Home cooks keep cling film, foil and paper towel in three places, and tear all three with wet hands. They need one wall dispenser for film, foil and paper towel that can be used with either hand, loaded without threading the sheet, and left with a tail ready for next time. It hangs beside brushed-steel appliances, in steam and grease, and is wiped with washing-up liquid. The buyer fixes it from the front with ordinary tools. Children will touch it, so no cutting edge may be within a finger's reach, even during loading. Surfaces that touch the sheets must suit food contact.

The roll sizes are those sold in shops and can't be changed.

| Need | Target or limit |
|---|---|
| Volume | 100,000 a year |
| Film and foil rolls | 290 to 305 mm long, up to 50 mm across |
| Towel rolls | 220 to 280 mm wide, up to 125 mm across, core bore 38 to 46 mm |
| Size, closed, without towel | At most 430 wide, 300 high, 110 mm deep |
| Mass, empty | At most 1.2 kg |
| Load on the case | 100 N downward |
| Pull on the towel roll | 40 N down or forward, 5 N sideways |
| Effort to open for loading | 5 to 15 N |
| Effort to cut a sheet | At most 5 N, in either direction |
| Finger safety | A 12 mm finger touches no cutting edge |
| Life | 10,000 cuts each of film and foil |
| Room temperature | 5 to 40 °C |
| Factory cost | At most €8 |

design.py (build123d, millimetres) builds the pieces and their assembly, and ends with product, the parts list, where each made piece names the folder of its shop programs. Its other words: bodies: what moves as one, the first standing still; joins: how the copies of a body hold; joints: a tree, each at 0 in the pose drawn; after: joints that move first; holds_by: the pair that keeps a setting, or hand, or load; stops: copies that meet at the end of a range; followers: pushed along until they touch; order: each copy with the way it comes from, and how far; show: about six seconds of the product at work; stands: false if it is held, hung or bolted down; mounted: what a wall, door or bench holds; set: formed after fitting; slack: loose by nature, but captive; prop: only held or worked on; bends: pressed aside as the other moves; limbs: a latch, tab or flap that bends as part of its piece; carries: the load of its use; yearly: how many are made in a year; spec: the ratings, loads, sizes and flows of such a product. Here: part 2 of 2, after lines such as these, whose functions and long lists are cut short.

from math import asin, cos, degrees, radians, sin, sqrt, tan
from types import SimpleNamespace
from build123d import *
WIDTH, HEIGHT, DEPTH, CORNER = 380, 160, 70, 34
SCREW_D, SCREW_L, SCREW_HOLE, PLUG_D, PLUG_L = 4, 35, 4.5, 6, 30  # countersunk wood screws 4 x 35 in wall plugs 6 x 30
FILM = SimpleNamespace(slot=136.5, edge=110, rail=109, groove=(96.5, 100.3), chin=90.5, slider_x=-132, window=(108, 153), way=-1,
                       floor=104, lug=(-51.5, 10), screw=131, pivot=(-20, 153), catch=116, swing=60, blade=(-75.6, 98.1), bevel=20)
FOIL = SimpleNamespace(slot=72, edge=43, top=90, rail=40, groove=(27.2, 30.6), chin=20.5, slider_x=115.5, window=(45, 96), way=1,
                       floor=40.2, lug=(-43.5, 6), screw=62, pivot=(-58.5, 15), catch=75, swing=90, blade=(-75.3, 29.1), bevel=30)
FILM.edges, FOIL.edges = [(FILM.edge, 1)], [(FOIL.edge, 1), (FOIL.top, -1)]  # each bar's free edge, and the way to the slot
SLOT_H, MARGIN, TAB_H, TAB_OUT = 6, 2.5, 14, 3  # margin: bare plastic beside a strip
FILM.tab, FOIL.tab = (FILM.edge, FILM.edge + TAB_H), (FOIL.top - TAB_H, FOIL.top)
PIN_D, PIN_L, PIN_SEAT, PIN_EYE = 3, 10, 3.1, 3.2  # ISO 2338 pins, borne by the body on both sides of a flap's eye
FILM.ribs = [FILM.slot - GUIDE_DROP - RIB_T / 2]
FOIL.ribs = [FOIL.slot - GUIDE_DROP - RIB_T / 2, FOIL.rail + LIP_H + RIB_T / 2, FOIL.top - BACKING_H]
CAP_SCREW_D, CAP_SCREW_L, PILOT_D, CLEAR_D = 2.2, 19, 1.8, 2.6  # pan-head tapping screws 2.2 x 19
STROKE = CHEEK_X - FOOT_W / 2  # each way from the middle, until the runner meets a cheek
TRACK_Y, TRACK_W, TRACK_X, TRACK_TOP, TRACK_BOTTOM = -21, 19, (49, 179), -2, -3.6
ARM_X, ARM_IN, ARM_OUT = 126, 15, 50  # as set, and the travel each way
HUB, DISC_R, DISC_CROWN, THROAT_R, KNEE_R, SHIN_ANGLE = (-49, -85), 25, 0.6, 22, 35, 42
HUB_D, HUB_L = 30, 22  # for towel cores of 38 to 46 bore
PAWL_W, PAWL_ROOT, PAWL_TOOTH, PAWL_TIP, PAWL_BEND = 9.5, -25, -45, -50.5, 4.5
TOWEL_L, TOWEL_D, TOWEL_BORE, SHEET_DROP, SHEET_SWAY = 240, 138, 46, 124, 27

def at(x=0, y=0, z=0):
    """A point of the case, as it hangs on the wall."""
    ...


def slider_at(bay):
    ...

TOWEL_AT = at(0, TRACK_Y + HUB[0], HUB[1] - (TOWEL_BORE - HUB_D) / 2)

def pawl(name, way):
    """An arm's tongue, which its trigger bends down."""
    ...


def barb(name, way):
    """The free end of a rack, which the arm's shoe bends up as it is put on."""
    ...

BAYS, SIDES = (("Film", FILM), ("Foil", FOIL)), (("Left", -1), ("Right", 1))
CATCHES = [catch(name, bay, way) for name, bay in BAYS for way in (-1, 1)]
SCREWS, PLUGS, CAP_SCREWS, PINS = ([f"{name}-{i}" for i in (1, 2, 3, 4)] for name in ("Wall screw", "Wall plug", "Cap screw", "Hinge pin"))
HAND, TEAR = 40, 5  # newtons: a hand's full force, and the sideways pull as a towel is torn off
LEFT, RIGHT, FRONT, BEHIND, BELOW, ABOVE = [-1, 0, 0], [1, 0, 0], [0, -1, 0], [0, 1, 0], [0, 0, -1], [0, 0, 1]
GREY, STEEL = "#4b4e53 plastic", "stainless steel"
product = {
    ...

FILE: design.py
    "pieces": {
        **{name: {"folder": name.lower().replace(" ", "_"), "material": "ABS", "finish": GREY}
           for name in ("Body", "Film rail", "Badge", "Film flap", "Foil flap", "Film cap", "Foil cap", "Blade holder", "Left arm", "Right arm")},
        **{name: {"folder": name.lower().replace(" ", "_"), "material": "stainless steel 430", "finish": STEEL, "set": True}
           for name in ("Top skin", "Bottom skin", "Film strip", "Foil strip", "Narrow strip")},
        "End facing": {"folder": "end_facing", "material": "stainless steel 430", "finish": STEEL},
        "Sheet lip": {"folder": "sheet_lip", "material": "rubber EPDM", "finish": "dark grey rubber"},  # food grade, 50 Shore A
        "Runner": {"folder": "runner", "material": "acetal (POM)", "finish": GREY},
        "Film blade": {"folder": "film_blade", "material": "stainless steel 420", "finish": STEEL},
        "Foil blade": {"folder": "foil_blade", "material": "stainless steel 420", "finish": STEEL},
        "Hinge pin": {"bought": f"ISO2338 {PIN_D}x{PIN_L}"},
        "Cap screw": {"bought": f"TAPPING {CAP_SCREW_D}x{CAP_SCREW_L}"},
        "Wall screw": {"bought": f"WOOD {SCREW_D}x{SCREW_L}"},
        "Wall plug": {"bought": f"wall plug {PLUG_D} x {PLUG_L}", "material": "PA6", "finish": "grey plastic", "grams": 0.5},
        "Towel roll": {"bought": f"paper towel roll {TOWEL_L} x {TOWEL_D}", "material": "paper", "finish": "white paper", "grams": 250, "prop": True},
    },
    "bodies": {
        "case": ["Body-1"],
        "film flap": ["Film flap-1", "Top skin-1", "Film strip-1", "Sheet lip-1"],
        "foil flap": ["Foil flap-1", "Narrow strip-1", "Foil strip-1", "Sheet lip-2"],
        "film slider": ["Film cap-1", "Runner-1", "Blade holder-1", "Film blade-1", *CAP_SCREWS[:2]],
        "foil slider": ["Foil cap-1", "Runner-2", "Blade holder-2", "Foil blade-1", *CAP_SCREWS[2:]],
        "left arm": ["Left arm-1"],
        "right arm": ["Right arm-1"],
        "towel": ["Towel roll-1"],
    },
    "joins": [  # glue is double-sided tape under the facings, badge and lips, and cement between ABS pieces
        *[[copy, "Body-1", "glue"] for copy in ("Film rail-1", "End facing-1", "End facing-2")],
        ["Bottom skin-1", "Body-1", "stake"], ["Bottom skin-1", "Body-1", "glue"],  # a short patch, in the middle of its rear edge
        ["Badge-1", "Bottom skin-1", "glue"],
        ["Top skin-1", "Film flap-1", "stake"], ["Film strip-1", "Film flap-1", "stake"], ["Sheet lip-1", "Film flap-1", "glue"],
        ["Narrow strip-1", "Foil flap-1", "stake"], ["Foil strip-1", "Foil flap-1", "stake"], ["Sheet lip-2", "Foil flap-1", "glue"],
        ["Blade holder-1", "Film cap-1", "glue"], ["Blade holder-2", "Foil cap-1", "glue"],
    ],
    "joints": [
        *[{"name": f"{name.lower()} lid", "type": "hinge", "on": "case", "moves": f"{name.lower()} flap", "at": at(0, *bay.pivot),
           "axis": [bay.way, 0, 0], "range": [0, bay.swing], "holds_by": [f"{name.lower()} catch right", "Body-1"]} for name, bay in BAYS],
        *[{"name": f"{name.lower()} cut", "type": "slide", "on": f"{name.lower()} flap", "moves": f"{name.lower()} slider", "at": slider_at(bay),
           "axis": RIGHT, "range": [-STROKE - bay.slider_x, STROKE - bay.slider_x]} for name, bay in BAYS],
        # With this roll on, an arm goes in only once the other is out; shorter rolls let both go in
        *[{"name": f"{name.lower()} width", "type": "slide", "on": "case", "moves": f"{name.lower()} arm", "at": at(way * ARM_X, TRACK_Y, TRACK_TOP),
           "axis": [way, 0, 0], "range": [-ARM_IN, ARM_OUT], "holds_by": [f"{name.lower()} pawl", "Body-1"],
           "after": {"left pawl": PAWL_BEND, "right pawl": PAWL_BEND, "left width" if way > 0 else "right width": ARM_IN}} for name, way in SIDES],
        {"name": "towel", "type": "hinge", "on": "left arm", "moves": "towel", "at": TOWEL_AT, "axis": RIGHT, "slack": True},
    ],
    "limbs": [*CATCHES, *[limb(name, way) for limb in (pawl, barb) for name, way in SIDES]],
    "bends": [["Sheet lip-1", "Film rail-1"], ["Sheet lip-2", "Body-1"]],
    "followers": [{"joint": limb["name"], "between": [limb["name"], "Body-1"], "toward": -1} for limb in CATCHES],
    "stops": [
        *[{"joint": f"{name.lower()} lid", "at": end, "between": [f"{name} flap-1", "Body-1"]} for name, bay in BAYS for end in (0, bay.swing)],
        *[{"joint": f"{name.lower()} cut", "at": end - bay.slider_x, "between": [f"Runner-{i}", f"{name} flap-1"]}
          for i, (name, bay) in enumerate(BAYS, 1) for end in (-STROKE, STROKE)],
        *[{"joint": f"{name.lower()} width", "at": -ARM_IN, "between": [f"{name} arm-1", "Body-1"]} for name, way in SIDES],
        *[{"joint": f"{name.lower()} width", "at": ARM_OUT, "between": [f"{name} arm-1", f"{name.lower()} barb"]} for name, way in SIDES],
    ],
    "order": [
        {"put": ["Body-1"]},
        {"put": ["Bottom skin-1", "Film rail-1"], "from": FRONT, "travel": 50},
        {"put": ["Badge-1"], "from": FRONT, "travel": 30},
        # The user sets the plugs in the wall first, and drives the screws through the open flaps of the finished product
        {"put": SCREWS, "from": FRONT, "travel": 110},
        {"put": PLUGS, "from": BEHIND, "travel": 35},
        {"group": "film cutter", "steps": [{"put": ["Blade holder-1"]}, {"put": ["Film blade-1"], "from": ABOVE, "travel": 10},
                                           {"put": ["Film cap-1"], "from": FRONT, "travel": 35}]},
        {"group": "foil cutter", "steps": [{"put": ["Blade holder-2"]}, {"put": ["Foil blade-1"], "from": BELOW, "travel": 10},
                                           {"put": ["Foil cap-1"], "from": FRONT, "travel": 35}]},
        {"group": "upper flap", "steps": [{"put": ["Film flap-1"]}, {"put": ["Top skin-1", "Film strip-1"], "from": FRONT, "travel": 55},
                                          {"put": ["Sheet lip-1", "Runner-1"], "from": BEHIND, "travel": 70},
                                          {"put": ["@film cutter"], "from": FRONT, "travel": 25},
                                          {"put": CAP_SCREWS[:2], "from": BEHIND, "travel": 70}]},
        {"group": "lower flap", "steps": [{"put": ["Foil flap-1"]}, {"put": ["Narrow strip-1", "Foil strip-1"], "from": FRONT, "travel": 20},
                                          {"put": ["Sheet lip-2", "Runner-2"], "from": BEHIND, "travel": 40},
                                          {"put": ["@foil cutter"], "from": FRONT, "travel": 25},
                                          {"put": CAP_SCREWS[2:], "from": BEHIND, "travel": 50}]},
        {"put": ["@upper flap"], "from": FRONT, "travel": 70},
        {"put": ["@lower flap"], "from": FRONT, "travel": 60},
        {"put": PINS[:2], "from": LEFT, "travel": 15},
        {"put": PINS[2:], "from": RIGHT, "travel": 15},
        {"put": ["End facing-1"], "from": LEFT, "travel": 20},
        {"put": ["End facing-2"], "from": RIGHT, "travel": 20},
        {"put": ["Left arm-1"], "from": LEFT, "travel": 125},
        {"put": ["Towel roll-1"], "from": RIGHT, "travel": 320},  # the user only slides the arms apart for it
        {"put": ["Right arm-1"], "from": RIGHT, "travel": 125},
    ],
    "show": [
        {"move": {"film lid": FILM.swing, "foil lid": FOIL.swing}, "seconds": 1},
        {"move": {"film lid": 0, "foil lid": 0}, "seconds": 0.8},
        {"move": {"film cut": STROKE - FILM.slider_x}, "seconds": 1},
        {"move": {"foil cut": -STROKE - FOIL.slider_x}, "seconds": 1},
        {"move": {"film cut": 0, "foil cut": 0}, "seconds": 1},
        {"move": {"left pawl": PAWL_BEND, "right pawl": PAWL_BEND}, "seconds": 0.2},
        {"move": {"left width": -ARM_IN, "right width": ARM_IN}, "seconds": 0.6},
        {"move": {"left width": 0, "right width": 0}, "seconds": 0.6},
        {"move": {"left pawl": 0, "right pawl": 0}, "seconds": 0.2},
    ],
    "carries": [{"on": ["Body-1"], "newtons": 100}, {"on": ["Left arm-1", "Right arm-1"], "newtons": 20}],
    "spec": {"size": [WIDTH + 2 * TAB_OUT, None, None],
             "work": [{"drive": f"{name} cut", "by": "finger", "out": f"{name} cut", "travel": 2 * STROKE, "newtons": 3} for name in ("film", "foil")],
             "loads": [{"on": "Right arm-1", "newtons": newtons, "way": way, "at": at(ARM_X - HUB_L / 2, TRACK_Y + HUB[0], HUB[1])}
                       for newtons, way in ((HAND / 2, BELOW), (HAND / 2, FRONT), (TEAR, RIGHT))]},  # the left arm is its mirror image
    "stands": False,
    "mounted": ["Body-1", *SCREWS],  # the wall holds the screws by their plugs
}
